**Background**

A state purchasing agency equips the robot cells of its technical colleges through a four-year framework tender. The classrooms have no compressed air. The cells need an electric three-jaw gripper that centres round workpieces, from outside or in a bore. Some practice workpieces are plastic and give a little under the jaws. Students press the emergency stop often, and it cuts the gripper's supply.

**Goals**

- Stroke of 5 mm a jaw and a total grip of 220 N on fingers 20 mm long.
- The workpiece stays held when the supply is cut.
- A full stroke takes no more than 0.25 s, and ten grips a minute can go on through a lesson.
- One digital signal opens and closes the jaws.
- Gears and electronics can be reached with hand tools while the gripper stays on the robot.
- The price to the agency is at most €900, with tooling included, at 600 grippers a year.

**Constraints**

- Supply: 24 V DC ±10%, for a drive rated at 23 W, through a three-pin M8 connector to IEC 61076-2-104.
- Size: at most 100 mm in each direction with the jaws open, connector included and mating cable excluded. Mass: at most 0.85 kg.
- A still jaw bears 200 N, and 20 N m from that force on a 100 mm finger.
- Protection: IP54.
- Robot adapter: four M5 screws on 36 × 26 mm in the base.
- Side bracket: two M5 screws that pass through the gripper, 30 mm apart and 38 mm above the base.
- Existing fingers: two M5 screws 14 mm apart on each jaw, the inner one 18.5 mm from the gripper's axis when closed.
- All three joints are located by centring sleeves of 7 mm diameter.
- The colleges' round magnetic switches, 4 mm in diameter, must be able to report the jaws' position.

## Design

**Holding on with the supply off**

Two cases size the drive: 220 N of grip that must outlast the current, and a motor that stalls against a blocked jaw. Holding by motor current fails the first at once. A self-locking screw holds without current. A Tr 8 × 1.5 thread has a lead angle of 3.8°, and friction of 0.1 on its flanks gives 5.9°, so the nut can't drive it back.

A locked screw alone is too stiff. If a plastic workpiece settles, the force is gone. So the nut floats between two preloaded springs of 134 N/mm in a carriage. After the jaws stop, the nut runs on by 1.6 mm and stores 2 × 134 × 1.6 = 430 N. A run-on of 1.2 mm would store 320 N, and with a friction of 0.17 in the cam and the jaws' guides the grip could then fall to about 165 N. At 1.6 mm the loaded spring is 0.6 mm short of solid and the other just lets go; the nut's hubs stop it 0.2 mm further on. If the work then settles by 0.1 mm a jaw, the carriage moves 0.14 mm and loses 38 N, or 9%.

**Laying the drive down**

An upright drive in line would stack the motor (32 mm), gears (12.5), carriage (35), two thrust bearings (10) and jaw head (18). That is 107.5 mm, without the carriage's travel, against a limit of 100. I lay motor and screw across the body, one above the other, and turn the motion upward. The carriage swings a cam disc through a Scotch yoke, and three spiral grooves in the disc move a needle roller on each jaw. One disc for all three jaws also does the centring.

The crank swings 76° at a radius of 6 mm, for 7.4 mm of carriage travel. Its lever falls from 6 mm in mid-stroke to 4.7 mm at the ends. With plain spirals the grip would fall by a fifth there. The grooves therefore rise less toward their ends, which keeps the frictionless total between about 580 and 610 N. They rise 5.4 mm in all. A rise of 5.2 mm would give 4% more grip, but play would leave only 4.9 mm of it driven.

**Two gear pairs across 28 mm**

The side bracket's screws pass between the motor's bore and the carriage's bay, which puts the two axes 28.25 mm apart. A single pair of 5.4:1 over that distance needs a wheel of 48 mm, wider than the 35 mm body. Pairs of 15:38 and 16:34 teeth give the same ratio within it.

The nut's 430 N takes 0.27 N m at the screw with a thread friction of 0.1, and 0.38 N m with 0.17. At 24 mN m/A, through 5.4:1 at 90%, that is 2.3 to 3.3 A. Gears of 4.5:1 would need up to 3.9 A, and the motor stalls at 3.8 A, or 3.4 A on a low supply, and at less once it is warm.

Each angular-contact bearing takes 665 N of thrust, one each way. With a friction of 0.1 a stall at 3.8 A would give about 710 N at the nut, so the driver limits the current to 3.4 A on any supply, which gives about 640 N. Below a friction of about 0.094 a stall at that limit would still exceed 665 N, so with a slicker grease the current limit has to come down.

The springs pry on the carriage's end plate. A closing grip puts 430 N on it, which levers about 710 N into each M2.5 screw. A stall at 640 N makes that 710 × 640/430 = 1060 N. Tightened to 1 N m they hold about 2 kN each, so the joint stays shut.

**Jaws under a 100 mm finger**

The jaws are hardened 42CrMo4 and run in T-slots of a 7075 head. A sideways 200 N at the end of a 100 mm finger makes 22 N m at the slot's floor and lifts one shoulder of the foot with about 1.6 kN. The head's lip is 4.8 mm thick. Counting only 15 mm of its length, clear of the head screw's counterbore, it bends at about 50 MPa, and 7075-T6 yields at over 400 MPa.

Jaw and slot are drawn with 0.06 mm of play. The nickel and the hard anodising bring this to 0.025 mm, and coated jaws are gauged and paired with their slots.

The cam turns between a sealed bearing in the body and a bush in the head, so these must line up. One dowel locates the head in a hole and the other clocks it in a slot. Dowel holes and cam seats are cut in one set-up in each piece, to a position of 0.025 mm.

**What 600 a year pays for**

The price aim decides most processes. A die-cast body would need a die and still be machined at every seat, so the body is milled from 6061 bar. Small moulds do pay for the two covers and the double idler, all in PA6-GF30. The covers need draft, even walls and a gate, which sits at the top edge under a recess in the head.

Pinion and wheel are hobbed in C45, which saves two moulds. Screw, nut and cam are turned, and carriage and jaws are milled. There is no encoder: the motor's Hall sensors count the spring's travel, since 1.6 mm at the nut is 5.7 motor turns. Motor, bearings, followers, connector and screws are bought.

**Wires, seals and switches**

The driver board stands in the connector end, with its sockets toward the cover. Three phase wires and six sensor wires pass a notch in it and end in two keyed plugs. No wire moves in use. The motor is screwed by its face to an aluminium plate, which leads its heat into the body.

Two sponge gaskets, an O-ring at the connector, the cam's sealed bearing and thread locker on the head screw above the gears close the body. A second O-ring, round the motor, keeps the gears' grease off the board. The idler's teeth reach just to the edge of the gasket's 20 mm window, so the sponge may brush them; this is to be looked at in the first grippers. Beside two of the jaws the head has a channel for a 4 mm switch. Each of these jaws carries a magnet in a notch of its foot, where only its back sits in the steel.

**Assembly and service**

1. The motor, with its pinion, is screwed to its plate, and the plate goes in from the gear end.
2. Springs and nut are closed into the carriage and the screw is turned through. This set slides in from the connector end, and the far bearing's holder closes the bay.
3. Gears and gear cover follow, then board, plugs and connector cover.
4. The yoke block drops in from above, then the cam's bearing and the cam.
5. The head comes down with its jaws, on three M5 screws, and the cap is pressed in.

Either cover comes off with the gripper on its adapter. If the vestige of its gate catches in the recess under the head, the head's three screws are loosened and the head is lifted a little. Jaws come out once the head is off and their followers are unscrewed. The cam is glued into its bearing, so these two are replaced together.

**Check against the brief**

- Stroke of 5 mm: not shown yet. The grooves rise 5.4 mm and play takes an estimated 0.28 mm, which leaves 5.4 − 0.28 = 5.1 mm driven. The general tolerance of ±0.3 mm on the bay's length can take another 0.3/1.4 = 0.2 mm, so bay and carriage need closer limits on their lengths. The play is still to be measured.
- Grip of 220 N: not shown at the highest friction, and missed there with a warm motor on a low supply. I estimate 320 to 360 N at a friction of 0.1, and 220 to 270 N at 0.17. With 320 N at the nut and grooves that rise 5.2 mm, the worst case would be 170 N; with 430 N and 5.4 mm it comes to 170 × 430/320 × 5.2/5.4 = 220 N, with nothing to spare. It depends on the grease and is to be tested. The test must cover the bearings' thrust, and a low supply with a warm motor. The worst case needs 3.3 A, and a low supply gives 3.4 A only while the motor is cold. Warmed by 40 °C, its copper has 16% more resistance, which leaves 3.4/1.16 = 2.9 A and 220 × 2.9/3.3 = 193 N. The grease must therefore keep the thread's friction under 0.14, where 430 N takes no more than 2.9 A.
- Hold without supply: met by the lead angle down to a thread friction of 0.064. Grease and vibration are to be tested.
- Stroke in 0.25 s: 7.4 mm at 40 mm/s takes 0.19 s. A supply 10% low makes that 0.19/0.9 = 0.21 s. Starting and braking come on top, to be tested.
- Ten grips a minute: to be tested for heat.
- One signal: met, on pin 4 of the connector.
- 24 V and 23 W: met. A quarter of 24 V × 3.8 A is 23 W. At +10% the driver sees 26.4 V of its rated 40 V; at −10% the grip can fall short, as above.
- 200 N and 20 N m on a jaw: the head's lip holds the sideways case by calculation. The whole path, with the follower's stud, is to be proof-loaded.
- Size: met, at 85.5 × 84.8 × 86.5 mm with jaws open.
- Mass: about 0.7 kg by estimate, to be weighed.
- IP54: to be tested. The jaws have no wipers, so grit can reach their greased guides. If that stiffens the jaws in the dust test, the head needs wipers.
- Adapter, bracket, fingers and connector: met but for the fit of the centring sleeves. All three joints have 7 mm seats for them, which have still to be toleranced. The bracket's holes leave only 0.9 mm of wall to the carriage's bay and 1.15 mm to the motor's bore.
- Magnetic switches: they fit; switching is to be tested.
- Access: met for gears and electronics, with the head loosened if a gate's vestige catches.
- Price: not costed. Pieces, moulds and assembly must be quoted against the €900 before release. The milled body, the three small moulds, the hobbed gears and the missing encoder serve it.

design.py (build123d, millimetres) builds the pieces and their assembly, and ends with product, the parts list, where each made piece names the folder of its shop programs. Its other words: bodies: what moves as one, the first standing still; joins: how the copies of a body hold; joints: a tree, each at 0 in the pose drawn; after: joints that move first; stops: copies that meet at the end of a range; loops: pins that close a linkage; couples: gears, screws, belts and cables; springs: their two ends; cables: drawn only; order: each copy with the way it comes from, and how far; show: about six seconds of the product at work; stands: false if it is held, hung or bolted down; mounted: what a wall, door or bench holds; yearly: how many are made in a year; spec: the ratings, loads, sizes and flows of such a product; lead: screwed in along its way; drives: what moves each axis; tools: tool points with their payload; tolerances: datums, sizes and fits that matter, by piece. Part 1 of 2:

FILE: design.py
"""Electric three-jaw self-centring gripper: 24 V, 23 W, 5 mm a jaw, 220 N.

A brushless motor turns a self-locking lead screw through two pairs of spur gears. The nut floats between two springs in a
carriage, which swings a cam disc by a Scotch yoke; three spiral grooves move the jaws by their rollers. When the jaws meet
the work the nut runs on into a spring by a counted distance, the motor stops, and the screw keeps the spring loaded.
"""

from math import acos, atan2, ceil, cos, degrees, floor, pi, radians, sin, tan

from build123d import *


# Body
BODY_L, BODY_W, BODY_H = 63, 35, 68.5
END_X = BODY_L / 2
SIDE_HOLE_D, SIDE_PITCH, SIDE_Z = 5.2, 30, 38
BASE_PITCH, BASE_THREAD = (36, 26), 8  # four M5 holes for the robot's adapter
SLEEVE_D, SLEEVE_DEPTH = 7, 1.5  # seats for 7 h7 centring sleeves
RELIEF_W, RELIEF_DEPTH = 17, 0.3  # the base bears on two strips
LEAD_IN = 0.3
TAP_DRILL = {2: 1.6, 2.5: 2.05, 5: 4.2}
PITCH = {2: 0.4, 2.5: 0.45, 5: 0.8}
DRILL_POINT, REAMER_ROOM = 140, 0.6

# End pockets, as half outlines across and up
POCKET_DEPTH, POCKET_R = 12.5, 3.25
FLOOR_X = END_X - POCKET_DEPTH
GEAR_POCKET = [(9, 4), (9, 12), (13, 16.5), (13, 27.5), (10.8, 31), (10.8, 41.5), (15, 44), (15, 53), (5, 61.3)]
BOARD_POCKET = [(9, 4), (9, 10), (15, 14), (15, 28.5), (10.8, 33), (10.8, 39.8)]
HOLDER_POCKET = [(10.8, 41), (15, 44), (15, 57), (8.5, 63.5)]

# Gears 15 : 38 and 16 : 34, or 5.4 : 1; the idler carries the 38 and the 16
FAST_MODULE, SLOW_MODULE, PRESSURE_ANGLE, SHIFT, BACKLASH = 0.5, 0.6, 20, 0.3, 0.05
PINION_TEETH, IDLER_TEETH, IDLER_PINION_TEETH, WHEEL_TEETH = 15, 38, 16, 34
PINION_W, IDLER_W, IDLER_PINION_W, WHEEL_W, COLLAR_D, COLLAR_H, IDLER_PLAY = 3.5, 3, 4.9, 4.5, 6.5, 0.3, 0.1
MOTOR_Z = 22
IDLER_Z = MOTOR_Z + FAST_MODULE * (PINION_TEETH + IDLER_TEETH) / 2
SCREW_Z = IDLER_Z + SLOW_MODULE * (IDLER_PINION_TEETH + WHEEL_TEETH) / 2
PIN_D, AXLE_L, DOWEL_L, PLATE_DOWEL_D = 3, 14, 8, 2.5
PRESS, SLIP, RUN_PLAY, MOULDED_PLAY = 0.02, 0.02, 0.04, 0.15

# Motor and its plate
MOTOR_D, MOTOR_L, MOTOR_BORE = 24, 32, 24.5
MOTOR_PILOT_D, MOTOR_PILOT_H, MOTOR_SHAFT_D, MOTOR_SHAFT_L, MOTOR_THREAD = 10, 1.5, 3, 12.5, 5
MOTOR_SCREWS = [(-8.5, 0), (8.5, 0)]
ROTOR_D, ROTOR_L, AIR_GAP = 9.5, 22, 0.3
SHAFT_FLAT, OUTLET, OUTLET_Y = 1.25, (1.8, 9, 2.2), 9.7
MOTOR_GLAND_D, MOTOR_GLAND_L = 25.6, 1.6
PLATE_T, PLATE_GAP, SPIGOT_D, SPIGOT_H, SMALL_CLEAR_D, SMALL_SCREW_L = 4, 0.25, 18.5, 2, 2.7, 8
PLATE_SCREWS = [(-5.75, 7.25), (5.75, 7.25), (-12.5, 45.8), (12.5, 45.8)]
PLATE_THREAD, PLATE_DOWEL_Z, DOWEL_DEPTH = 5, 6.75, 4.5

# Lead screw Tr 8 x 1.5 to ISO 2904; its lead angle of 3.8 degrees locks it
SCREW_D, SCREW_LEAD, SCREW_ROOT_D, THREAD_ANGLE, THREAD_ROOT_W, THREAD_RELIEF = 8, 1.5, 6.2, 30, 0.5, 3
SCREW_NECK_D, SCREW_COLLAR_L, NUT_BORE, NUT_ROOT_D, NUT_THREAD_L, NUT_CLEAR_D = 6.1, 3, 6.6, 8.3, 12, 8.5
CLIP_GROOVE_D, CLIP_D, CLIP_T, SCREW_TIP = 3.2, 7, 0.6, 1.2
WHEEL_FLAT, FLATS_PLAY = 2, 0.1  # the journal centres the wheel; the flats only drive it
SCREW_FLAT = WHEEL_FLAT + (RUN_PLAY - FLATS_PLAY) / 2
GEAR_X = -FLOOR_X - PLATE_T - COLLAR_H - IDLER_PLAY

# Two angular-contact bearings 725 A, face to face, in seats of 16 M6; each bears 665 N of thrust. A shim sets their play
BEARING_BORE, BEARING_D, BEARING_W, INNER_RING_D, OUTER_RING_BORE, BEARING_LIP_D = 5, 16, 5, 8.5, 8.6, 13
BEARING_SEAT_D, END_PLAY, SHIM_D, SHIM_T = 15.99, 0.03, 8, 1
HOLDER_T, HOLDER_GAP, HOLDER_BOSS_D, HOLDER_H, HOLDER_RELIEF, HOLDER_THREAD = 3.1, 0.03, 18, 6.8, 0.6, 5.6
HOLDER_SCREWS = [(-12.5, SCREW_Z), (12.5, SCREW_Z)]

# Nut, springs and carriage: 2 x 134 N/mm, 430 N at 1.6 mm
NUT_FLANGE_D, NUT_FLANGE_T, NUT_HUB_D, NUT_PLAY, NUT_FOOT, GRIP, OVERTRAVEL = 19.5, 2, 10.7, 0.1, 8.4, 1.6, 1.8
SPRING_D, SPRING_WIRE, SPRING_COILS, SPRING_FITTED, SPRING_FREE = 16.8, 2.9, 2, 13.8, 15.4  # ground ends, solid at 11.6
NUT_L = NUT_FLANGE_T + 2 * (SPRING_FITTED - OVERTRAVEL)  # the hubs stop each spring 0.4 short of solid
SPRING_ROOM_D, LEG_T, LEG_HOLE_D, SLIDE_PLAY = 17.4, 2.5, 9, 0.1
END_PLATE_T, END_PLATE_THREAD, END_PLATE_SINK_D, END_PLATE_RIM, END_PLATE_SUNK = 3, 6, 4.9, 0.4, 0.1
END_PLATE_SCREWS = [(-6.6, 8.7), (6.6, 8.7)]  # ISO 14581 heads, 4.7 across the rim and 1.5 high, lie 0.1 below the face
END_PLATE_SCREW_L, END_PLATE_BORE = 12, 4  # the screws stretch in a plain bore ahead of their thread, and so stay tight
CARRIAGE_GAP = NUT_FLANGE_T + 2 * SPRING_FITTED
CARRIAGE_L = LEG_T + CARRIAGE_GAP + END_PLATE_T

# Cam followers CFS 2.5 V, on needles; each bears 180 N of a rated 1000
ROLLER_D, ROLLER_W, STUD_D, STUD_L, STUD_THREAD = 5, 3, 2.5, 5, 2.5
STUD_COLLAR_D, STUD_COLLAR_H, STUD_HEAD_H, STUD_KEY, NEEDLES_D = 4.8, 0.7, 0.8, 0.9, 3.6

# Cam disc and Scotch yoke
STROKE, CAM_TURN, CAM_OVERRUN, FOLLOWER_R, GROOVE_W, GROOVE_DEPTH = 5, 76, 3, 7.2, ROLLER_D + 0.1, 3.9
CAM_RISE = STROKE + 0.4  # the play in yoke, journals and grooves takes up the surplus
CAM_EASE = 0.09  # the grooves rise less toward their ends, where the crank's lever is short, so that the grip stays even
CAM_D, CAM_T, CAM_SHOULDER_D, CAM_SHOULDER_H = 32.6, 5.1, 19, 0.3
CAM_TOP = CAM_SHOULDER_H + CAM_T
CRANK_R, CRANK_PIN_L, STUB_L, CAM_PIN_D, CAM_ROOT_R = 6, 4.6, 6.1, 3.97, 0.5
CRANK_ANGLE = 90 - CAM_TURN / 2
CRANK_AT = (CRANK_R * cos(radians(CRANK_ANGLE)), CRANK_R * sin(radians(CRANK_ANGLE)))
TRAVEL = 2 * CRANK_AT[0]
BLOCK_W, BLOCK_L, BLOCK_H, BLOCK_R, BLOCK_PLAY, BLOCK_BORE, BLOCK_LEAD_IN = 7, 6.5, 4.7, 0.5, 0.1, 4, 0.5

# The cam turns between a sealed 6803 in the body, which shuts the carriage's bay, and an ISO 3547 bush in the head
CAM_BEARING_BORE, CAM_BEARING_D, CAM_BEARING_W, CAM_INNER_RING_D = 17, 26, 5, 19.9
CAM_SEAT_D, CAM_SEAT_DEPTH, CAM_RELIEF_D, CAM_RELIEF_DEPTH = 25.99, 4.1, 24, 0.3
CAM_Z, CAM_HUB_D = BODY_H - CAM_SEAT_DEPTH + CAM_BEARING_W, CAM_BEARING_BORE - SLIP
BUSH_BORE, BUSH_D, BUSH_L = 4, 5.5, 6  # the bore is 4 to 4.05 as pressed, so the cam's stub has 0.03 to 0.08 of play

# Carriage bay, open toward the connector end; its middle lies above the screw's axis
BAY_W, BAY_H, BAY_R, BAY_RISE, BAY_START = 20, 21.3, 5.25, 1.9, -16.9
BAY_END = BAY_START + CARRIAGE_L + TRAVEL
CARRIAGE_X = BAY_END - END_PLATE_T - CARRIAGE_GAP / 2
YOKE_X, YOKE_FLOOR = CRANK_AT[0] - CARRIAGE_X, 9.2
HATCH_L, HATCH_W, HATCH_R, HATCH_Y, HATCH_DEPTH = 16.4, 8.6, 2.25, 5.4, 9.3  # the yoke block goes in and runs here

# Head
HEAD_D, HEAD_H, HEAD_CHAMFER = 78, 17, 0.7
HEAD_SCREWS = [(-27, 0), (22, -13.5), (22, 13.5)]
COUNTERBORE_D, COUNTERBORE_DEPTH, HEAD_CLEAR_D, HEAD_SCREW_L, HEAD_THREAD = 9.5, 5.1, 5.5, 18, 9
CLOCKING_DOWEL, LOCATING_DOWEL = HEAD_DOWELS = [(-22, 13.5), (15, -13.5)]
DOWEL_SLOT_L, DOWEL_SLOT_W = 4, PIN_D + 0.03  # the clocking dowel stands in a slot that points at the other
DOWEL_SLOT_ANGLE = degrees(atan2(CLOCKING_DOWEL[1] - LOCATING_DOWEL[1], CLOCKING_DOWEL[0] - LOCATING_DOWEL[0]))
CLOSE_POSITION = 0.025  # of the dowel holes and the cam's seats, which are cut in one set-up in the body and one in the head
JAW_ANGLES = (0, 120, 240)
NECK_W, FOOT_W, FOOT_H, SLOT_Z = 9, 16, 5.7, 6.5
SLOT_END, FOOT_END_R, NECK_END_R, CAM_ROOM_D, CAM_ROOM_H = 3.8, 6, 1.5, 33, 6.7
SENSOR_Z, SENSOR_OFFSET, SENSOR_D, SENSOR_THROAT = 9, 14.3, 4.2, 3  # C-slots for 4 mm round magnetic sensors
SENSOR_FLOOR, SENSOR_POCKET_H, SENSOR_POCKET_END, SENSOR_END = 17.8, 6, 5.5, 11

# Jaws
JAW_IN, JAW_OUT, JAW_H = 11.3, 39, 11.5
JAW_HOLES, JAW_THREAD = (18.5, 32.5), 8.5  # M5 for the fingers
JAW_PLAY, FOOT_GAP = 0.06, 0.1  # 0.025 after the coats; coated jaws and slots are gauged and paired to 0.02 to 0.03
FOOT_HALF = FOOT_W / 2 - FOOT_GAP
TONGUE_TIP, TONGUE_H, TONGUE_R = 4.4, 8.4, 6.5  # the tongue fills the slot to 0.1 under the cap, at any opening
FOLLOWER_STEP, FOLLOWER_STEP_END = 0.6, 10.2  # the follower's collar seats on a step in the sole
FOLLOWER_Z = JAW_PLAY / 2 + FOLLOWER_STEP

# A magnet stands free of the steel in a notch of the foot, and gives 7 mT along the sensor's slot
MAGNET_D, MAGNET_L, MAGNET_X, MAGNET_SEAT_D, MAGNET_SEAT = 4, 3, 22, 4.1, 0.6
MAGNET_NOTCH_L, MAGNET_NOTCH_R, MAGNET_NOTCH_Y = 9, 2.25, 5.2

# Cap
CAP_D, CAP_FLAT, CAP_SEAT_D = 23, 10.8, 23.1
CAP_T, PEG_R, PEG_L, PEG_HOLE_D, PEG_PRESS = 2, 9.5, 3.5, 2.5, 0.06

# Covers and gaskets
COVER_T, COVER_R, DRAFT = 5, 70, 1
COVER_SCREW_PITCH, COVER_SCREW_EDGE, FRONT_MIDDLE_Z, REAR_MIDDLE_Z = 26.5, 4, 34.5, 39
SUNK_HEAD_D, SUNK_HEAD_RIM, SUNK_TOP, SINK_D, COVER_CLEAR_D, COVER_SCREW_L, COVER_THREAD = 4.7, 0.4, 3.3, 5.6, 2.9, 8, 5.5
COVER_WALL, HOLLOW_W, COVER_LIP, COVER_GAP, SCREW_PAD_W = 3, 17, 0.8, 0.12, 4.2
HOLLOWS = [(4, 40), (44, 64.5)]  # the rib between them stiffens the cover
GASKET_T, GASKET_SEAT, GASKET_GAP, NOTCH_Y, NOTCH_R = 2, 1.35, 0.15, 11.75, 2.45  # squeezed by a third
WINDOW_W, SIDE_WINDOW, SIDE_WINDOW_Z = 20, (29.6, 14.2), 20.4  # clear of the connector and the motor's leads; the idler's teeth reach just to the edge
AXLE_BOSS_D, AXLE_BOSS_BORE = 7.5, 3.6
GATE_W, GATE_T = 4, 2.4  # each cover is gated at its top edge
GATE_ROOM, GATE_ROOM_R, GATE_ROOM_DEPTH = (4, 7), 1.75, 0.6  # a recess under the head clears the gate's vestige
GATE_ROOMS = [(side * (END_X + GATE_T / 2), 0) for side in (-1, 1)]

# Connector M8 x 1, three pins, to IEC 61076-2-104; heights from the cover's seat
CONNECTOR_AT, CONNECTOR_BOSS_D, CONNECTOR_BOSS_H = (-11, 19), 12.5, 5.5
CONNECTOR_D, CONNECTOR_THREAD_END, CONNECTOR_NOSE_D, CONNECTOR_TIP, CONNECTOR_BORE = 8, 11.8, 7, 15, 5.7
CONNECTOR_NUT_AF, CONNECTOR_NUT_T, CONNECTOR_NUT_TURN = 10, 2, -15
FLANGE_D, FLANGE_FLATS, FLANGE_BACK, FLANGE_FACE = 10.5, 9, 1.5, 2.8
ORING_BORE, ORING_CORD, GROOVE_START, GLAND_END = 7, 1, 3.3, 4.6
GLAND_D, GLAND_MOUTH_D, SHELL_COLLAR_D = 8.6, 9.15, 8.4
CONTACT_D, CONTACT_HOLE_D, CONTACTS = 1, 1.2, {"1": (0, -1.7), "3": (0, 1.7), "4": (-1.7, 0)}

# Driver board, on two pads in the body, with its parts and sockets toward the cover
BOARD_T, BOARD_GAP, BOARD_X, BOARD_RELIEF_DEPTH, BOARD_HOLE_D = 1.6, 0.5, 19.5, 1, 2.4
BOARD_SCREWS, BOARD_SCREW_L, BOARD_THREAD = [(0, 6.8), (7.7, 33.7)], 5, 4.1
BOARD_RELIEF = [(-8.1, 9.4), (8.1, 9.4), (15, 14), (15, 28.5), (12.2, 31.5), (5.2, 31.5), (5.2, 39.8), (-10.8, 39.8), (-10.8, 33), (-15, 28.5), (-15, 14)]
LEAD_NOTCH_Y, LEAD_NOTCH_Z, LEAD_NOTCH_H, LEAD_NOTCH_R = 8.6, 22.25, 10.5, 1  # the motor's leads pass here
PHASE_LEADS_Z, PHASE_LEAD_PITCH, HALL_LEADS_Z, HALL_LEAD_PITCH = 19.75, 1.25, 23.8, 0.65  # at the motor's outlet
PARTS_X = BOARD_X + BOARD_T
PHASE_SOCKET, PHASE_AT, PHASE_PITCH, PHASE_PLUG_TOP, PHASE_WIRE_D = (10, 3.8, 6), (3, 22.75), 2.5, 8, 1.1
HALL_SOCKET, HALL_AT, HALL_PITCH, HALL_PLUG_TOP, HALL_WIRE_D = (9.25, 3.2, 4.2), (2.6, 33.6), 1.25, 5.7, 0.6

UP = (Align.CENTER, Align.CENTER, Align.MIN)
DOWN = (Align.CENTER, Align.CENTER, Align.MAX)
OUTWARD = (Align.MIN, Align.CENTER)


def front(x, across=0, up=0):
    """A plane that looks toward the connector end."""
    return Plane((x, across, up), x_dir=(0, 1, 0), z_dir=(1, 0, 0))


def rear(x, across=0, up=0):
    """A plane that looks toward the gear end."""
    return Plane((x, -across, up), x_dir=(0, -1, 0), z_dir=(-1, 0, 0))


def polar(radius, angle):
    return radius * cos(radians(angle)), radius * sin(radians(angle))


def cover_screws(middle_z):
    return [(side * COVER_SCREW_PITCH / 2, z) for side in (-1, 1) for z in (COVER_SCREW_EDGE, middle_z, BODY_H - COVER_SCREW_EDGE)]


def turned(*corners):
    """The half section of a round piece, from (diameter, z) corners."""
    with BuildSketch(Plane.XZ) as section:
        with BuildLine():
            Polyline(*[(d / 2, z) for d, z in corners], close=True)
        make_face()
    return section.sketch


def drill_depth(size, thread):
    return thread + 1.6 * PITCH[size]


def point_length(d):
    return d / 2 / tan(radians(DRILL_POINT / 2))


def bore(d, depth, lead_in=LEAD_IN):
    """A flat-bottomed seat with its lead-in, downward from the origin."""
    with BuildPart() as seat:
        revolve(turned((0, 0), (d + 2 * lead_in, 0), (d, -lead_in), (d, -depth), (0, -depth)), Axis.Z)
    return seat.part


def drilled(d, length):
    """A drilled hole, upward from the rim of its point."""
    with BuildPart() as hole:
        revolve(turned((0, -point_length(d)), (d, 0), (d, length), (0, length)), Axis.Z)
    return hole.part


def pilot_drill(d):
    return round(2 * d) / 2 - 0.2


def reamed(d, depth):
    """A blind dowel hole, downward from the origin."""
    pilot = pilot_drill(d)
    with BuildPart() as hole:
        add(bore(d, depth))
        with Locations((0, 0, -depth - REAMER_ROOM)):
            add(drilled(pilot, REAMER_ROOM))
    return hole.part


def tapped(size, thread, pointed=True):
    """A blind tapped hole, downward from the origin."""
    core, depth = TAP_DRILL[size], drill_depth(size, thread)
    with BuildPart() as hole:
        revolve(turned((0, 0), (size, 0), (size, -thread), (core, -thread), (core, -depth),
                       (0, -depth - pointed * point_length(core))), Axis.Z)
    return hole.part


def rounded(corners, inset=0):
    with BuildSketch() as outline:
        Polygon(*corners, align=None)
        fillet(outline.vertices(), POCKET_R)
        if inset:
            offset(amount=-inset)
    return outline.sketch


def pocket_outline(half, inset=0):
    return rounded([*half, *[(-x, y) for x, y in reversed(half)]], inset)


def bay_section(play=0):
    """Measured from the lead screw's axis."""
    with BuildSketch() as section, Locations((0, BAY_RISE)):
        RectangleRounded(BAY_W - play, BAY_H - play, BAY_R - play / 2)
    return section.sketch


def tip_diameter(module, teeth, shift=0):
    return module * (teeth + 2 + 2 * shift)


def gear_outline(module, teeth, shift=0):
    """Involute teeth, the first on +x."""
    angle = radians(PRESSURE_ANGLE)
    base, tip = module * teeth / 2 * cos(angle), tip_diameter(module, teeth, shift) / 2
    root = tip - 2.25 * module
    thickness = module * (pi / 2 + 2 * shift * tan(angle)) - BACKLASH

    def half_tooth(r):
        roll = acos(min(base / r, 1))
        return degrees(thickness / (module * teeth) + tan(angle) - angle - tan(roll) + roll)

    radii = [root + (tip - root) * k / 6 for k in range(7)]
    with BuildSketch() as outline:
        with BuildLine():
            for k in range(teeth):
                middle, step = 360 * k / teeth, 360 / teeth
                rising = Spline(*[polar(r, middle - half_tooth(r)) for r in radii])
                falling = Spline(*[polar(r, middle + half_tooth(r)) for r in reversed(radii)])
                ThreePointArc(rising @ 1, polar(tip, middle), falling @ 0)
                ThreePointArc(falling @ 1, polar(root, middle + step / 2), polar(root, middle + step - half_tooth(root)))
        make_face()
    return outline.sketch


def cam_track():
    """The middle of one cam groove: an eased spiral, in four arcs."""
    def point(share):
        return polar(FOLLOWER_R + CAM_RISE / 2 * (1 + share + CAM_EASE * share * (1 - share**2)), -CAM_TURN / 2 * (1 + share))

    end = 1 + 2 * CAM_OVERRUN / CAM_TURN
    heading = Vector((1 + CAM_EASE) * CAM_RISE / radians(CAM_TURN), -FOLLOWER_R - CAM_RISE / 2).rotate(Axis.Z, -CAM_TURN / 2)
    with BuildLine() as track:
        for way in (-1, 1):
            inner = TangentArc(point(0), point(way * end / 2), tangent=way * heading)
            TangentArc(inner @ 1, point(way * end), tangent=inner % 1)
    return track.wire()


def make_body():
    top, base = Plane.XY.offset(BODY_H), Plane(origin=(0, 0, 0), x_dir=(1, 0, 0), z_dir=(0, 0, -1))
    with BuildPart() as body:
        Box(BODY_L, BODY_W, BODY_H, align=UP)
        Box(BODY_L, RELIEF_W, RELIEF_DEPTH, align=UP, mode=Mode.SUBTRACT)
        # Mounting holes in the base and through the side
        with Locations(base), GridLocations(*BASE_PITCH, 2, 2):
            add(tapped(5, BASE_THREAD), mode=Mode.SUBTRACT)
            Hole(SLEEVE_D / 2, SLEEVE_DEPTH)
        with Locations(Plane((0, BODY_W / 2, SIDE_Z), x_dir=(1, 0, 0), z_dir=(0, 1, 0))), GridLocations(SIDE_PITCH, 0, 2, 1):
            CounterBoreHole(SIDE_HOLE_D / 2, SLEEVE_D / 2, SLEEVE_DEPTH)
        # End pockets and the covers' threads
        gear_end, connector_end = rear(-END_X), front(END_X)
        for end, outline, depth in ((gear_end, pocket_outline(GEAR_POCKET), POCKET_DEPTH),
                                    (connector_end, pocket_outline(HOLDER_POCKET), END_X - BAY_END),
                                    (connector_end, pocket_outline(BOARD_POCKET), END_X - BOARD_X),
                                    (front(BOARD_X), rounded(BOARD_RELIEF), BOARD_RELIEF_DEPTH)):
            with BuildSketch(end):
                add(outline)
            extrude(amount=-depth, mode=Mode.SUBTRACT)
        for end, middle_z in ((gear_end, REAR_MIDDLE_Z), (connector_end, FRONT_MIDDLE_Z)):
            with Locations(end), Locations(*cover_screws(middle_z)):
                add(tapped(2.5, COVER_THREAD, pointed=False), mode=Mode.SUBTRACT)
        with Locations(front(BOARD_X)), Locations(*BOARD_SCREWS):
            add(tapped(2, BOARD_THREAD, pointed=False), mode=Mode.SUBTRACT)
        # Carriage bay and the bearing holder's threads
        with BuildSketch(front(BAY_START, 0, SCREW_Z)):
            add(bay_section())
        extrude(amount=BAY_END - BAY_START, mode=Mode.SUBTRACT)
        with Locations(front(BAY_END)), Locations(*HOLDER_SCREWS):
            add(tapped(2.5, HOLDER_THREAD), mode=Mode.SUBTRACT)
        # Seat of the cam's bearing, and the hatch under it
        with Locations(top):
            add(bore(CAM_SEAT_D, CAM_SEAT_DEPTH), mode=Mode.SUBTRACT)
            Hole(CAM_RELIEF_D / 2, CAM_SEAT_DEPTH + CAM_RELIEF_DEPTH)
        with BuildSketch(top), Locations((0, HATCH_Y)):
            RectangleRounded(HATCH_L, HATCH_W, HATCH_R)
        extrude(amount=-HATCH_DEPTH, mode=Mode.SUBTRACT)
        # Motor bore and the motor plate's seat
        with Locations(rear(-FLOOR_X)):
            with Locations((0, SCREW_Z)):
                add(bore(SPIGOT_D, SPIGOT_H + LEAD_IN), mode=Mode.SUBTRACT)
            with Locations((0, MOTOR_Z)):
                Cylinder(MOTOR_BORE / 2, FLOOR_X + BOARD_X, align=DOWN, mode=Mode.SUBTRACT)
                Cylinder(MOTOR_GLAND_D / 2, MOTOR_GLAND_L, align=DOWN, mode=Mode.SUBTRACT)
            with Locations(*PLATE_SCREWS):
                add(tapped(2.5, PLATE_THREAD), mode=Mode.SUBTRACT)
            with Locations((0, PLATE_DOWEL_Z)):
                add(reamed(PLATE_DOWEL_D - PRESS, DOWEL_DEPTH), mode=Mode.SUBTRACT)
        # The head's threads and dowels
        with Locations(top):
            with Locations(*HEAD_SCREWS):
                add(tapped(5, HEAD_THREAD), mode=Mode.SUBTRACT)
            with Locations(*HEAD_DOWELS):
                add(reamed(PIN_D - PRESS, DOWEL_DEPTH), mode=Mode.SUBTRACT)
    return body.part


def sensor_slot():
    """The C-slot beside the third jaw, with the pocket for an angled sensor's lead."""
    along = Plane(origin=(0, 0, SENSOR_Z), x_dir=(*polar(1, JAW_ANGLES[2] + 90), 0), z_dir=(*polar(1, JAW_ANGLES[2]), 0))
    beside = Plane(origin=(0, 0, SENSOR_Z), x_dir=along.z_dir, z_dir=along.x_dir)
    with BuildPart() as slot:
        with BuildSketch(along.offset(SENSOR_END)), Locations((SENSOR_OFFSET, 0)):
            Circle(SENSOR_D / 2)
        extrude(amount=HEAD_D / 2)
        for bottom, end, height in ((SENSOR_OFFSET, SENSOR_END, SENSOR_THROAT), (SENSOR_FLOOR, SENSOR_POCKET_END, SENSOR_POCKET_H)):
            with BuildSketch(beside.offset(bottom)), Locations((end + HEAD_D / 4, 0)):
                SlotOverall(HEAD_D / 2, height)
            extrude(amount=HEAD_D / 2)
    return slot.part


PEGS = [polar(PEG_R, angle + 60) for angle in JAW_ANGLES]


def make_head():
    with BuildPart() as head:
        revolve(turned((0, CAM_ROOM_H), (CAM_ROOM_D, CAM_ROOM_H), (CAM_ROOM_D, 0), (HEAD_D - 2 * LEAD_IN, 0), (HEAD_D, LEAD_IN),
                       (HEAD_D, HEAD_H - HEAD_CHAMFER), (HEAD_D - 2 * HEAD_CHAMFER, HEAD_H), (CAP_SEAT_D, HEAD_H),
                       (CAP_SEAT_D, HEAD_H - CAP_T), (0, HEAD_H - CAP_T)), Axis.Z)
        # Three T-slots, which leave a hub for the cam's bush
        for width, corner, low, high in ((FOOT_W, FOOT_END_R, SLOT_Z, SLOT_Z + FOOT_H), (NECK_W, NECK_END_R, SLOT_Z + FOOT_H, HEAD_H)):
            with BuildSketch(Plane.XY.offset(low)), PolarLocations(SLOT_END + HEAD_D / 2, 3):
                RectangleRounded(HEAD_D, width, corner)
            extrude(amount=high - low, mode=Mode.SUBTRACT)
        slot = sensor_slot()
        add([slot, slot.mirror(Plane.XZ)], mode=Mode.SUBTRACT)
        with Locations((0, 0, HEAD_H)), Locations(*HEAD_SCREWS):
            CounterBoreHole(HEAD_CLEAR_D / 2, COUNTERBORE_D / 2, COUNTERBORE_DEPTH)
        with Locations((0, 0, HEAD_H - CAP_T)), Locations(*PEGS):
            add(reamed(PEG_HOLE_D, PEG_L + LEAD_IN), mode=Mode.SUBTRACT)
        with Locations((0, 0, CAM_ROOM_H)):
            add(reamed(BUSH_D, BUSH_L), rotation=(180, 0, 0), mode=Mode.SUBTRACT)
        # A hole and a slot for the dowels, and room for the covers' gates
        with Locations(LOCATING_DOWEL):
            add(reamed(PIN_D + SLIP, DOWEL_DEPTH), rotation=(180, 0, 0), mode=Mode.SUBTRACT)
        with BuildSketch(), Locations(CLOCKING_DOWEL):
            SlotOverall(DOWEL_SLOT_L, DOWEL_SLOT_W, rotation=DOWEL_SLOT_ANGLE)
        extrude(amount=DOWEL_DEPTH, mode=Mode.SUBTRACT)
        chamfer(head.edges(Select.LAST).group_by(Axis.Z)[0], LEAD_IN)
        with BuildSketch(), Locations(*GATE_ROOMS):
            RectangleRounded(*GATE_ROOM, GATE_ROOM_R)
        extrude(amount=GATE_ROOM_DEPTH, mode=Mode.SUBTRACT)
    return head.part


def magnet_seat(side):
    return Pos(MAGNET_X, side * (MAGNET_NOTCH_Y - MAGNET_SEAT), FOOT_H / 2) * Rot(-90 * side, 0, 0)


def make_jaw():
    """Measured from the gripper's axis and the floor of the T-slot."""
    sole, neck = Plane.XY.offset(JAW_PLAY / 2), NECK_W - JAW_PLAY
    with BuildPart() as jaw:
        with BuildSketch(sole) as plan:
            with Locations((TONGUE_TIP, 0)):
                Rectangle(JAW_OUT - TONGUE_TIP, 2 * FOOT_HALF, align=OUTWARD)
            fillet(plan.vertices().group_by(Axis.X)[0], TONGUE_R)
            with Locations((MAGNET_X, 0)), GridLocations(0, 2 * MAGNET_NOTCH_Y + FOOT_W, 1, 2):
                RectangleRounded(MAGNET_NOTCH_L, FOOT_W, MAGNET_NOTCH_R, mode=Mode.SUBTRACT)
        extrude(amount=JAW_H - JAW_PLAY / 2)
        # The shoulders of the T, and the low tongue that runs under the cap
        with Locations((0, 0, FOOT_H - JAW_PLAY / 2)), GridLocations(0, neck + FOOT_W, 1, 2):
            Box(2 * JAW_OUT, FOOT_W, JAW_H, align=UP, mode=Mode.SUBTRACT)
        with Locations((0, 0, TONGUE_H)):
            Box(2 * JAW_IN, FOOT_W, JAW_H, align=UP, mode=Mode.SUBTRACT)
        with Locations(*[(x, 0, JAW_H) for x in JAW_HOLES]):
            add(tapped(5, JAW_THREAD), mode=Mode.SUBTRACT)
            Hole(SLEEVE_D / 2, SLEEVE_DEPTH)
        # The follower's step and thread, and a seat for a magnet on either side
        Box(2 * FOLLOWER_STEP_END, FOOT_W, FOLLOWER_Z, align=UP, mode=Mode.SUBTRACT)
        with Locations((FOLLOWER_R, 0)):
            Hole(STUD_D / 2)
        for side in (-1, 1):
            with Locations(magnet_seat(side)):
                add(drilled(MAGNET_SEAT_D, MAGNET_L), mode=Mode.SUBTRACT)
    return jaw.part


def make_cap():
    with BuildPart() as cap:
        with BuildSketch():
            Circle(CAP_D / 2)
            with PolarLocations(CAP_FLAT, 3):
                Rectangle(CAP_D, CAP_D, align=OUTWARD, mode=Mode.SUBTRACT)
        extrude(amount=CAP_T)
        with Locations(*PEGS):
            Cylinder((PEG_HOLE_D + PEG_PRESS) / 2, PEG_L, align=DOWN)
        chamfer(cap.edges().group_by(Axis.Z)[0], LEAD_IN)
    return cap.part


def cover_skin():
    """The outside of a cover: z is outward from its seat on the body, y is up."""
    with BuildPart() as skin:
        with BuildSketch(), Locations((0, BODY_H / 2)):
            Rectangle(BODY_W, BODY_H - 2 * COVER_GAP)
        extrude(amount=COVER_T + 1, taper=DRAFT)
        with Locations((0, BODY_H / 2, COVER_T - COVER_R)):
            Cylinder(COVER_R, 2 * BODY_H, rotation=(90, 0, 0), mode=Mode.INTERSECT)
    return skin.part


def cover_room(middle_z):
    """The hollows behind the crown and the gasket's seat; a pad under each screw bears on the body"""
    with BuildPart() as room:
        with BuildSketch():
            for low, high in HOLLOWS:
                with Locations((0, (low + high) / 2)):
                    RectangleRounded(HOLLOW_W, high - low, POCKET_R)
        extrude(amount=COVER_T, taper=DRAFT)
        with Locations((0, BODY_H / 2, COVER_T - COVER_R)):
            Cylinder(COVER_R - COVER_WALL, 2 * BODY_H, rotation=(90, 0, 0), mode=Mode.INTERSECT)
        with BuildSketch():
            with Locations((0, BODY_H / 2)):
                Rectangle(BODY_W - 2 * COVER_LIP, BODY_H - 2 * (COVER_LIP + COVER_GAP))
            with Locations(*[Pos(x, y) * Rot(0, 0, 180 * (x < 0)) for x, y in cover_screws(middle_z)]):
                Rectangle(BODY_W, SCREW_PAD_W, align=OUTWARD, mode=Mode.SUBTRACT)
                Circle(COVER_CLEAR_D / 2)
        extrude(amount=GASKET_SEAT)
    return room.part


def countersink():
    """For an ISO 7046 M2.5 head, sunk below the crown."""
    apex = SUNK_TOP - SUNK_HEAD_RIM - SUNK_HEAD_D / 2
    with BuildPart() as sink:
        revolve(turned((0, GASKET_SEAT), (COVER_CLEAR_D, GASKET_SEAT), (COVER_CLEAR_D, apex + COVER_CLEAR_D / 2),
                       (SINK_D, apex + SINK_D / 2), (SINK_D + 0.1, COVER_T), (0, COVER_T)), Axis.Z)
    return sink.part


def cover_shell(middle_z):
    with BuildPart() as shell:
        add(cover_skin())
        add(cover_room(middle_z), mode=Mode.SUBTRACT)
        with Locations(*cover_screws(middle_z)):
            add(countersink(), mode=Mode.SUBTRACT)
    return shell.part


def make_gear_cover():
    hollow, face = COVER_T - COVER_WALL, IDLER_PINION_W + IDLER_W + IDLER_PLAY - GEAR_X - END_X
    with BuildPart() as cover:
        add(cover_shell(REAR_MIDDLE_Z))
        # A cored boss keeps the idler on its axle
        with Locations((0, IDLER_Z, face)):
            Cylinder(AXLE_BOSS_D / 2, hollow - face + 0.1, align=UP)
            Cylinder(AXLE_BOSS_BORE / 2, hollow - face - 0.1, align=UP, mode=Mode.SUBTRACT)
    return cover.part


def flatted(d, flats):
    with BuildSketch() as outline:
        Circle(d / 2)
        Rectangle(flats, 2 * d, mode=Mode.INTERSECT)
    return outline.sketch


def connector_seat():
    """The connector's keyed seat, and the O-ring's gland with its lead-in"""
    with BuildPart() as seat:
        with BuildSketch(), Locations(CONNECTOR_AT):
            add(flatted(FLANGE_D + 0.2, FLANGE_FLATS + 0.2))
        extrude(amount=FLANGE_FACE)
        with Locations(CONNECTOR_AT):
            with Locations((0, 0, FLANGE_FACE)):
                Cone(GLAND_MOUTH_D / 2, GLAND_D / 2, GROOVE_START - FLANGE_FACE, align=UP)
            Cylinder(GLAND_D / 2, GLAND_END, align=UP)
            Cylinder(CONNECTOR_D / 2 + 0.1, CONNECTOR_BOSS_H, align=UP)
    return seat.part


def make_connector_cover():
    rise = CONNECTOR_BOSS_H - (COVER_T - COVER_WALL)
    with BuildPart() as cover:
        add(cover_shell(FRONT_MIDDLE_Z))
        with Locations((*CONNECTOR_AT, CONNECTOR_BOSS_H)):
            Cone(CONNECTOR_BOSS_D / 2 + rise * tan(radians(DRAFT)), CONNECTOR_BOSS_D / 2, rise, align=DOWN)
        add(connector_seat(), mode=Mode.SUBTRACT)
    return cover.part


def make_gasket():
    """One gasket fits both ends"""
    margin = 2 * (COVER_LIP + GASKET_GAP)
    with BuildPart() as gasket:
        with BuildSketch():
            with Locations((0, BODY_H / 2)):
                Rectangle(BODY_W - margin, BODY_H - 2 * COVER_GAP - margin)
            # Notches round the covers' screw pads, and windows
            for low, high in ((-NOTCH_R, COVER_SCREW_EDGE), (FRONT_MIDDLE_Z, REAR_MIDDLE_Z), (BODY_H - COVER_SCREW_EDGE, BODY_H + NOTCH_R)):
                with Locations((0, (low + high) / 2)), GridLocations(BODY_W, 0, 2, 1):
                    RectangleRounded(BODY_W - 2 * NOTCH_Y, high - low + 2 * NOTCH_R, NOTCH_R, mode=Mode.SUBTRACT)
            with Locations((0, BODY_H / 2)):
                RectangleRounded(WINDOW_W, BODY_H - 2 * COVER_SCREW_EDGE, POCKET_R, mode=Mode.SUBTRACT)
            with Locations((0, SIDE_WINDOW_Z)):
                RectangleRounded(*SIDE_WINDOW, POCKET_R, mode=Mode.SUBTRACT)
        extrude(amount=GASKET_T)
    return gasket.part


def make_motor_plate():
    """Carries the motor, the idler's axle and the near bearing"""
    with BuildPart() as plate:
        extrude(pocket_outline(GEAR_POCKET, PLATE_GAP), PLATE_T)
        with Locations((0, SCREW_Z)):
            Cylinder((SPIGOT_D - RUN_PLAY) / 2, SPIGOT_H, align=DOWN)
        chamfer(plate.edges().group_by(Axis.Z)[0], LEAD_IN)
        for d, up, start, depth in ((BEARING_SEAT_D, SCREW_Z, -SPIGOT_H, BEARING_W), (MOTOR_PILOT_D, MOTOR_Z, 0, PLATE_T),
                                    (PIN_D - PRESS, IDLER_Z, 0, PLATE_T), (PLATE_DOWEL_D + SLIP, PLATE_DOWEL_Z, 0, PLATE_T)):
            with Locations((0, up, start)):
                add(bore(d, depth), rotation=(180, 0, 0), mode=Mode.SUBTRACT)
        with Locations((0, SCREW_Z)):
            Hole(BEARING_LIP_D / 2)
        with Locations(*PLATE_SCREWS, *[(x, MOTOR_Z + y) for x, y in MOTOR_SCREWS]):
            Hole(SMALL_CLEAR_D / 2)
    return plate.part


def make_bearing_holder():
    """Carries the far bearing and closes the carriage's bay; its outline locates it"""
    with BuildPart() as holder:
        extrude(pocket_outline(HOLDER_POCKET, HOLDER_GAP), HOLDER_T)
        chamfer(holder.edges().group_by(Axis.Z)[0], LEAD_IN)
        with Locations((0, SCREW_Z)):
            Cylinder(HOLDER_BOSS_D / 2, HOLDER_H, align=UP)
            add(bore(BEARING_SEAT_D, BEARING_W), rotation=(180, 0, 0), mode=Mode.SUBTRACT)
            Cylinder(BEARING_LIP_D / 2, BEARING_W + HOLDER_RELIEF, align=UP, mode=Mode.SUBTRACT)
        with Locations(*HOLDER_SCREWS):
            Hole(SMALL_CLEAR_D / 2)
    return holder.part


def flatted_bore(shaft, flat, count):
    """Slips onto a shaft with that many flats."""
    with BuildSketch() as outline:
        Circle((shaft + RUN_PLAY) / 2)
        with PolarLocations(flat + RUN_PLAY / 2, count):
            Rectangle(shaft, shaft, align=OUTWARD, mode=Mode.SUBTRACT)
    return outline.sketch


def make_pinion():
    with BuildPart() as pinion:
        extrude(gear_outline(FAST_MODULE, PINION_TEETH), PINION_W)
        extrude(flatted_bore(MOTOR_SHAFT_D, SHAFT_FLAT, 1), PINION_W, mode=Mode.SUBTRACT)
    return pinion.part


def make_idler():
    """Two gears in one; a collar keeps their teeth off the motor plate."""
    with BuildPart() as idler:
        with BuildSketch():
            add(gear_outline(SLOW_MODULE, IDLER_PINION_TEETH, SHIFT), rotation=180 / IDLER_PINION_TEETH)
        extrude(amount=IDLER_PINION_W)
        with BuildSketch(Plane.XY.offset(IDLER_PINION_W)):
            add(gear_outline(FAST_MODULE, IDLER_TEETH))
        extrude(amount=IDLER_W)
        Cylinder(COLLAR_D / 2, COLLAR_H, align=DOWN)
        Hole((PIN_D + MOULDED_PLAY) / 2)
    return idler.part


def make_wheel():
    with BuildPart() as wheel:
        extrude(gear_outline(SLOW_MODULE, WHEEL_TEETH, -SHIFT), WHEEL_W)
        extrude(flatted_bore(BEARING_BORE, WHEEL_FLAT, 2), WHEEL_W, mode=Mode.SUBTRACT)
    return wheel.part


# Stations along the lead screw, from the gripper's axis
NEAR_SHOULDER, FAR_SHOULDER = -FLOOR_X + SPIGOT_H, BAY_END - END_PLAY - SHIM_T
CLIP_X, COLLAR_END = GEAR_X - WHEEL_W - MOULDED_PLAY, NEAR_SHOULDER + SCREW_COLLAR_L
SCREW_START, SCREW_END = CLIP_X - CLIP_T - 0.05 - SCREW_TIP, BAY_END + BEARING_W
THREAD_START, THREAD_END = COLLAR_END + THREAD_RELIEF, FAR_SHOULDER - THREAD_RELIEF


def thread_groove(floor_d, open_d):
    """One right-handed turn of a trapezoidal groove, from its floor toward the other part."""
    half, flare = THREAD_ROOT_W / 2, abs(open_d - floor_d) / 2 * tan(radians(THREAD_ANGLE / 2))
    with BuildPart() as groove:
        with BuildLine() as path:
            Helix(SCREW_LEAD, SCREW_LEAD, floor_d / 2)
        sweep(turned((floor_d, -half), (open_d, -half - flare), (open_d, half + flare), (floor_d, half)), path.line, is_frenet=True)
    return groove.part


def turns_between(start, end, phase):
    return [phase + SCREW_LEAD * k for k in range(floor((start - THREAD_ROOT_W - phase) / SCREW_LEAD), ceil((end - phase) / SCREW_LEAD) + 1)]


def make_lead_screw():
    journal, flank, tip = BEARING_BORE, (SCREW_D - SCREW_NECK_D) / 2, BEARING_BORE - 2 * LEAD_IN
    with BuildPart() as screw:
        revolve(turned((0, SCREW_START), (tip, SCREW_START), (journal, SCREW_START + LEAD_IN), (journal, SCREW_START + SCREW_TIP),
                       (CLIP_GROOVE_D, SCREW_START + SCREW_TIP), (CLIP_GROOVE_D, CLIP_X), (journal, CLIP_X),
                       (journal, NEAR_SHOULDER), (SCREW_D, NEAR_SHOULDER), (SCREW_D, COLLAR_END), (SCREW_NECK_D, COLLAR_END),
                       (SCREW_NECK_D, THREAD_START), (SCREW_D, THREAD_START + flank), (SCREW_D, THREAD_END - flank), (SCREW_NECK_D, THREAD_END),
                       (SCREW_NECK_D, FAR_SHOULDER), (journal, FAR_SHOULDER), (journal, SCREW_END - LEAD_IN),
                       (tip, SCREW_END), (0, SCREW_END)), Axis.Z)
        with Locations((0, 0, GEAR_X)), PolarLocations(SCREW_FLAT, 2):
            Box(journal, journal, GEAR_X - SCREW_START, align=(Align.MIN, Align.CENTER, Align.MAX), mode=Mode.SUBTRACT)
        groove = thread_groove(SCREW_ROOT_D, SCREW_D + 0.2)
        for z in turns_between(THREAD_START, THREAD_END, CARRIAGE_X + SCREW_LEAD / 2):
            with Locations((0, 0, z)):
                add(groove, mode=Mode.SUBTRACT)
    return screw.part


def u_shape(d, foot):
    """Round above the axis, straight for the length of foot below it."""
    with BuildSketch() as outline:
        Circle(d / 2)
        Rectangle(d, foot, align=(Align.CENTER, Align.MAX))
        with Locations((0, -foot)):
            Rectangle(d, d, align=(Align.CENTER, Align.MAX), mode=Mode.SUBTRACT)
    return outline.sketch


def make_nut():
    """With x up. The straight sides of its flange keep it from turning in the carriage."""
    with BuildPart() as nut:
        Cylinder(NUT_HUB_D / 2, NUT_L)
        chamfer(nut.edges().filter_by(GeomType.CIRCLE), LEAD_IN)
        with BuildSketch():
            add(u_shape(SPRING_ROOM_D - 2 * NUT_PLAY, NUT_FOOT), rotation=-90)
            Circle(NUT_FLANGE_D / 2, mode=Mode.INTERSECT)
        extrude(amount=NUT_FLANGE_T / 2, both=True)
        Hole(NUT_BORE / 2)
        with Locations((0, 0, (NUT_THREAD_L + NUT_L) / 2), (0, 0, -(NUT_THREAD_L + NUT_L) / 2)):
            Cylinder(NUT_CLEAR_D / 2, NUT_L, mode=Mode.SUBTRACT)
        groove = thread_groove(NUT_ROOT_D, NUT_BORE - 0.2)
        for z in turns_between(-NUT_THREAD_L / 2, NUT_THREAD_L / 2, 0):
            with Locations((0, 0, z)):
                add(groove, mode=Mode.SUBTRACT)
    return nut.part


def make_spring():
    with BuildPart() as spring:
        Cylinder(SPRING_D / 2, SPRING_FITTED, align=UP)
        Hole(SPRING_D / 2 - SPRING_WIRE)
    return spring.part


def make_carriage():
    """Measured along the lead screw from the middle of the nut, with y up"""
    with BuildPart() as carriage:
        with BuildSketch(Plane.XY.offset(CARRIAGE_GAP / 2)):
            add(bay_section(SLIDE_PLAY))
        extrude(amount=-CARRIAGE_GAP - LEG_T)
        chamfer(carriage.edges().group_by(Axis.Z)[0], LEAD_IN)
        extrude(u_shape(SPRING_ROOM_D, BAY_H), CARRIAGE_GAP / 2, both=True, mode=Mode.SUBTRACT)
        Hole(LEG_HOLE_D / 2)
        with Locations((0, 0, CARRIAGE_GAP / 2)), Locations(*END_PLATE_SCREWS):
            Hole(SMALL_CLEAR_D / 2, END_PLATE_BORE)
            with Locations((0, 0, -END_PLATE_BORE)):
                add(tapped(2.5, END_PLATE_THREAD), mode=Mode.SUBTRACT)
        # The yoke's slot
        with Locations((0, YOKE_FLOOR, YOKE_X)):
            Box(BAY_W, BAY_H, BLOCK_W, align=(Align.CENTER, Align.MIN, Align.CENTER), mode=Mode.SUBTRACT)
    return carriage.part


def make_carriage_plate():
    """Its screws draw the springs up to their fitted length"""
    with BuildPart() as plate:
        extrude(bay_section(SLIDE_PLAY + RUN_PLAY), END_PLATE_T)
        Hole(LEG_HOLE_D / 2)
        with Locations((0, 0, END_PLATE_T)), Locations(*END_PLATE_SCREWS):
            Hole(END_PLATE_SINK_D / 2, END_PLATE_RIM)
            with Locations((0, 0, -END_PLATE_RIM)):
                CounterSinkHole(SMALL_CLEAR_D / 2, END_PLATE_SINK_D / 2, counter_sink_angle=90)
    return plate.part


def make_yoke_block():
    with BuildPart() as block:
        Box(BLOCK_W - BLOCK_PLAY, BLOCK_L, BLOCK_H, align=UP)
        fillet(block.edges().filter_by(Axis.Z), BLOCK_R)
        with Locations((0, 0, BLOCK_H)):
            add(bore(BLOCK_BORE, BLOCK_H, BLOCK_LEAD_IN), mode=Mode.SUBTRACT)
    return block.part


def cam_pin(length):
    """A journal with a lead-in at its tip and a radius at its root."""
    with BuildPart() as pin:
        Cylinder(CAM_PIN_D / 2, length, align=UP)
        chamfer(pin.edges().group_by(Axis.Z)[-1], LEAD_IN)
        Cylinder(CAM_PIN_D / 2 + CAM_ROOT_R, CAM_ROOT_R, align=UP)
        with Locations((0, 0, CAM_ROOT_R)):
            Torus(CAM_PIN_D / 2 + CAM_ROOT_R, CAM_ROOT_R, mode=Mode.SUBTRACT)
    return pin.part

def make_cam_disc():
    """Hub, crank pin and stub are one piece with the disc. Measured from the shoulder that stands on its bearing."""
    hub, nose, hub_end = CAM_HUB_D, CAM_HUB_D - 2 * LEAD_IN, -CAM_BEARING_W
    with BuildPart() as cam:
        revolve(turned((0, hub_end), (nose, hub_end), (hub, hub_end + LEAD_IN), (hub, 0), (CAM_SHOULDER_D, 0),
                       (CAM_SHOULDER_D, CAM_SHOULDER_H), (CAM_D - 2 * LEAD_IN, CAM_SHOULDER_H), (CAM_D, CAM_SHOULDER_H + LEAD_IN),
                       (CAM_D, CAM_TOP - LEAD_IN), (CAM_D - 2 * LEAD_IN, CAM_TOP), (0, CAM_TOP)), Axis.Z)
        with BuildSketch(Plane.XY.offset(CAM_TOP)), PolarLocations(0, 3):
            SlotArc(cam_track(), GROOVE_W)
        extrude(amount=-GROOVE_DEPTH, dir=(0, 0, 1), mode=Mode.SUBTRACT)
        fillet(cam.edges().filter_by_position(Axis.Z, CAM_TOP - GROOVE_DEPTH - 0.01, CAM_TOP - GROOVE_DEPTH + 0.01), CAM_ROOT_R)
        chamfer([edge for wire in cam.faces().sort_by(Axis.Z)[-1].inner_wires() for edge in wire.edges()], LEAD_IN)
        with Locations((0, 0, CAM_TOP)):
            add(cam_pin(STUB_L))
        with Locations((*CRANK_AT, hub_end)):
            add(cam_pin(CRANK_PIN_L), rotation=(180, 0, 0))
        # The root's radius ends at the hub's lead-in
        revolve(turned((nose, hub_end), (CAM_D, hub_end), (CAM_D, hub_end - CAM_ROOT_R), (nose, hub_end - CAM_ROOT_R)), Axis.Z, mode=Mode.SUBTRACT)
    return cam.part


BOARD_CONTACTS = {pin: (CONNECTOR_AT[0] + x, CONNECTOR_AT[1] + y) for pin, (x, y) in CONTACTS.items()}


def make_board():
    with BuildPart() as board:
        with BuildSketch():
            add(pocket_outline(BOARD_POCKET, BOARD_GAP))
            with Locations((LEAD_NOTCH_Y, LEAD_NOTCH_Z)):
                RectangleRounded(BODY_W, LEAD_NOTCH_H, LEAD_NOTCH_R, align=OUTWARD, mode=Mode.SUBTRACT)
        extrude(amount=BOARD_T)
        with Locations(*BOARD_SCREWS):
            Hole(BOARD_HOLE_D / 2)
        with Locations(*BOARD_CONTACTS.values()):
            Hole(CONTACT_HOLE_D / 2)
    return board.part


# Bought parts


def make_motor():
    """Its windings, bearings and sensors are left out"""
    with BuildPart() as motor:
        Cylinder(MOTOR_D / 2, MOTOR_L, align=DOWN)
        chamfer(motor.edges().filter_by(GeomType.CIRCLE), 0.5)
        Cylinder((MOTOR_PILOT_D - SLIP) / 2, MOTOR_PILOT_H, align=UP)
        with Locations((-OUTLET_Y, 0, -MOTOR_L)):
            Box(*OUTLET, align=DOWN)
        Hole((MOTOR_SHAFT_D + RUN_PLAY) / 2, MOTOR_L - 1)
        with Locations((0, 0, -MOTOR_L / 2)):
            Cylinder(ROTOR_D / 2 + AIR_GAP, ROTOR_L + RUN_PLAY, mode=Mode.SUBTRACT)
        with Locations(*MOTOR_SCREWS):
            Hole(2.5 / 2, MOTOR_THREAD)
    return motor.part


def make_rotor():
    with BuildPart() as rotor:
        with Locations((0, 0, MOTOR_SHAFT_L)):
            Cylinder(MOTOR_SHAFT_D / 2, MOTOR_SHAFT_L + MOTOR_L - 1.5, align=DOWN)
        with Locations((0, 0, -MOTOR_L / 2)):
            Cylinder(ROTOR_D / 2, ROTOR_L)
        chamfer(rotor.edges().group_by(Axis.Z)[-1], LEAD_IN)
        with Locations((SHAFT_FLAT, 0, MOTOR_SHAFT_L)):
            Box(MOTOR_SHAFT_D, MOTOR_SHAFT_D, PINION_W, align=(Align.MIN, Align.CENTER, Align.MAX), mode=Mode.SUBTRACT)
    return rotor.part


def make_pin(d, length):
    with BuildPart() as pin:
        Cylinder(d / 2, length, align=UP)
        chamfer(pin.edges().filter_by(GeomType.CIRCLE), d / 10)
    return pin.part


def make_ring(inside, outside, width):
    with BuildPart() as ring:
        Cylinder(outside / 2, width, align=UP)
        Hole(inside / 2)
        chamfer(ring.edges().filter_by(GeomType.CIRCLE), 0.15)
    return ring.part


def make_clip():
    with BuildPart() as clip:
        with BuildSketch():
            Circle(CLIP_D / 2)
            Circle(CLIP_GROOVE_D / 2, mode=Mode.SUBTRACT)
            Rectangle(CLIP_D, 0.85 * CLIP_GROOVE_D, align=OUTWARD, mode=Mode.SUBTRACT)
        extrude(amount=CLIP_T)
    return clip.part


def make_cap_screw(d, length, head_d, key):
    with BuildPart() as screw:
        revolve(turned((0, -length), (0.76 * d, -length), (d, 0.12 * d - length), (d, 0), (head_d, 0), (head_d, 0.9 * d),
                       (head_d - 0.16 * d, d), (0, d)), Axis.Z)
        with BuildSketch(Plane.XY.offset(d)):
            RegularPolygon(key / 2, 6, major_radius=False)
        extrude(amount=-0.55 * d, mode=Mode.SUBTRACT)
    return screw.part


def cross_recess(span, depth):
    with BuildPart() as recess:
        with BuildSketch():
            Rectangle(span, span / 4)
            Rectangle(span / 4, span)
            RegularPolygon(span / 3, 4)
        extrude(amount=-depth)
        Cone(span / 5, span / 2, depth, align=DOWN, mode=Mode.INTERSECT)
    return recess.part


def sunk_screw_section(length):
    return turned((0, 0), (SUNK_HEAD_D, 0), (SUNK_HEAD_D, -SUNK_HEAD_RIM), (2.5, -SUNK_HEAD_RIM - (SUNK_HEAD_D - 2.5) / 2),
                  (2.5, LEAD_IN - length), (2.5 - 2 * LEAD_IN, -length), (0, -length))


def make_cover_screw():
    with BuildPart() as screw:
        revolve(sunk_screw_section(COVER_SCREW_L), Axis.Z)
        add(cross_recess(2.8, 1.5), mode=Mode.SUBTRACT)
    return screw.part


def make_carriage_screw():
    """With a hexalobular socket T8."""
    socket_d, flute_d, depth = 2.4, 0.8, 0.9
    with BuildPart() as screw:
        revolve(sunk_screw_section(END_PLATE_SCREW_L), Axis.Z)
        with BuildSketch():
            Circle(socket_d / 2)
            with PolarLocations(socket_d / 2 + 0.1, 6):
                Circle(flute_d / 2, mode=Mode.SUBTRACT)
        extrude(amount=-depth, mode=Mode.SUBTRACT)
    return screw.part


def make_follower_stud():
    """Measured from the face of its collar, with the thread up. Its needles are left out"""
    head = -STUD_COLLAR_H - ROLLER_W
    with BuildPart() as stud:
        revolve(turned((0, head - STUD_HEAD_H), (STUD_COLLAR_D - 0.6, head - STUD_HEAD_H), (STUD_COLLAR_D - 0.2, head), (NEEDLES_D, head),
                       (NEEDLES_D, -STUD_COLLAR_H), (STUD_COLLAR_D, -STUD_COLLAR_H), (STUD_COLLAR_D, 0), (STUD_D, 0),
                       (STUD_D, STUD_L - LEAD_IN), (STUD_D - 2 * LEAD_IN, STUD_L), (0, STUD_L)), Axis.Z)
        with BuildSketch(Plane.XY.offset(head - STUD_HEAD_H)):
            RegularPolygon(STUD_KEY / 2, 6, major_radius=False)
        extrude(amount=2 * STUD_KEY, mode=Mode.SUBTRACT)
    return stud.part


def make_connector_shell():
    with BuildPart() as shell:
        extrude(Plane.XY.offset(FLANGE_BACK) * flatted(FLANGE_D, FLANGE_FLATS), FLANGE_FACE - FLANGE_BACK)
        revolve(turned((0, FLANGE_FACE), (SHELL_COLLAR_D, FLANGE_FACE), (SHELL_COLLAR_D, GROOVE_START), (ORING_BORE, GROOVE_START),
                       (ORING_BORE, GLAND_END), (CONNECTOR_D, GLAND_END),
                       (CONNECTOR_D, CONNECTOR_THREAD_END - 0.6), (CONNECTOR_NOSE_D - 0.4, CONNECTOR_THREAD_END),
                       (CONNECTOR_NOSE_D - 0.4, CONNECTOR_THREAD_END + 1), (CONNECTOR_NOSE_D, CONNECTOR_THREAD_END + 1.3),
                       (CONNECTOR_NOSE_D, CONNECTOR_TIP - 0.2), (CONNECTOR_NOSE_D - 0.3, CONNECTOR_TIP), (0, CONNECTOR_TIP)), Axis.Z)
        Hole(CONNECTOR_BORE / 2)
    return shell.part


def make_connector_insert():
    with BuildPart() as insert:
        revolve(turned((0, PARTS_X - END_X), (CONNECTOR_NOSE_D, PARTS_X - END_X), (CONNECTOR_NOSE_D, FLANGE_BACK),
                       (CONNECTOR_BORE, FLANGE_BACK), (CONNECTOR_BORE, CONNECTOR_TIP - 0.3), (CONNECTOR_BORE - 0.4, CONNECTOR_TIP - 0.3),
                       (CONNECTOR_BORE - 0.4, CONNECTOR_TIP - 7), (0, CONNECTOR_TIP - 7)), Axis.Z)
        with Locations(*CONTACTS.values()):
            Hole(CONTACT_D / 2)
    return insert.part


def make_connector_nut():
    with BuildPart() as nut:
        with BuildSketch():
            RegularPolygon(CONNECTOR_NUT_AF / 2, 6, major_radius=False)
        extrude(amount=CONNECTOR_NUT_T)
        land, corners = CONNECTOR_NUT_AF - 0.2, CONNECTOR_NUT_AF + 2
        revolve(turned((CONNECTOR_D, 0), (land, 0), (corners, 0.5), (corners, CONNECTOR_NUT_T - 0.5), (land, CONNECTOR_NUT_T),
                       (CONNECTOR_D, CONNECTOR_NUT_T)), Axis.Z, mode=Mode.INTERSECT)
    return nut.part


def make_oring(inside):
    with BuildPart() as ring:
        Torus((inside + ORING_CORD) / 2, ORING_CORD / 2)
    return ring.part


def make_plug(socket, top, grip=0.04):
    """A crimp housing with a key rib, as it sits in its socket."""
    length, width, height = socket
    with BuildPart() as plug:
        with BuildSketch(Plane.XY.offset(1.5)):
            Rectangle(length - 1.2 + grip, width - 1.2 + grip)
            with Locations((0, width / 4)):
                Rectangle(1.5, width / 2)
        extrude(amount=height - 1.5)
        with Locations((0, 0, height)):
            Box(length - 0.4, width - 0.4, top - height, align=UP)
    return plug.part


def make_socket(socket, top):
    with BuildPart() as header:
        Box(*socket, align=UP)
        add(make_plug(socket, top, grip=0), mode=Mode.SUBTRACT)
    return header.part


def on(plane, turn=0):
    return plane.location * Rot(0, 0, turn)


JAW_PLACES = [Pos(0, 0, BODY_H + SLOT_Z) * Rot(0, 0, angle) for angle in JAW_ANGLES]
SEALED_SCREW = (COVER_SCREW_PITCH / 2, FRONT_MIDDLE_Z)
CONTACT_TAIL = BOARD_X - 0.5
BLOCK_Z, ROLLER_Z = SCREW_Z + YOKE_FLOOR, FOLLOWER_Z - STUD_COLLAR_H - ROLLER_W
MAGNET_SIDES = {2: -1, 3: 1}  # the two jaws that have a sensor slot beside them

if __name__ == "__main__":
    jaw, gasket, spring, sunk_screw, stud = make_jaw(), make_gasket(), make_spring(), make_cover_screw(), make_follower_stud()
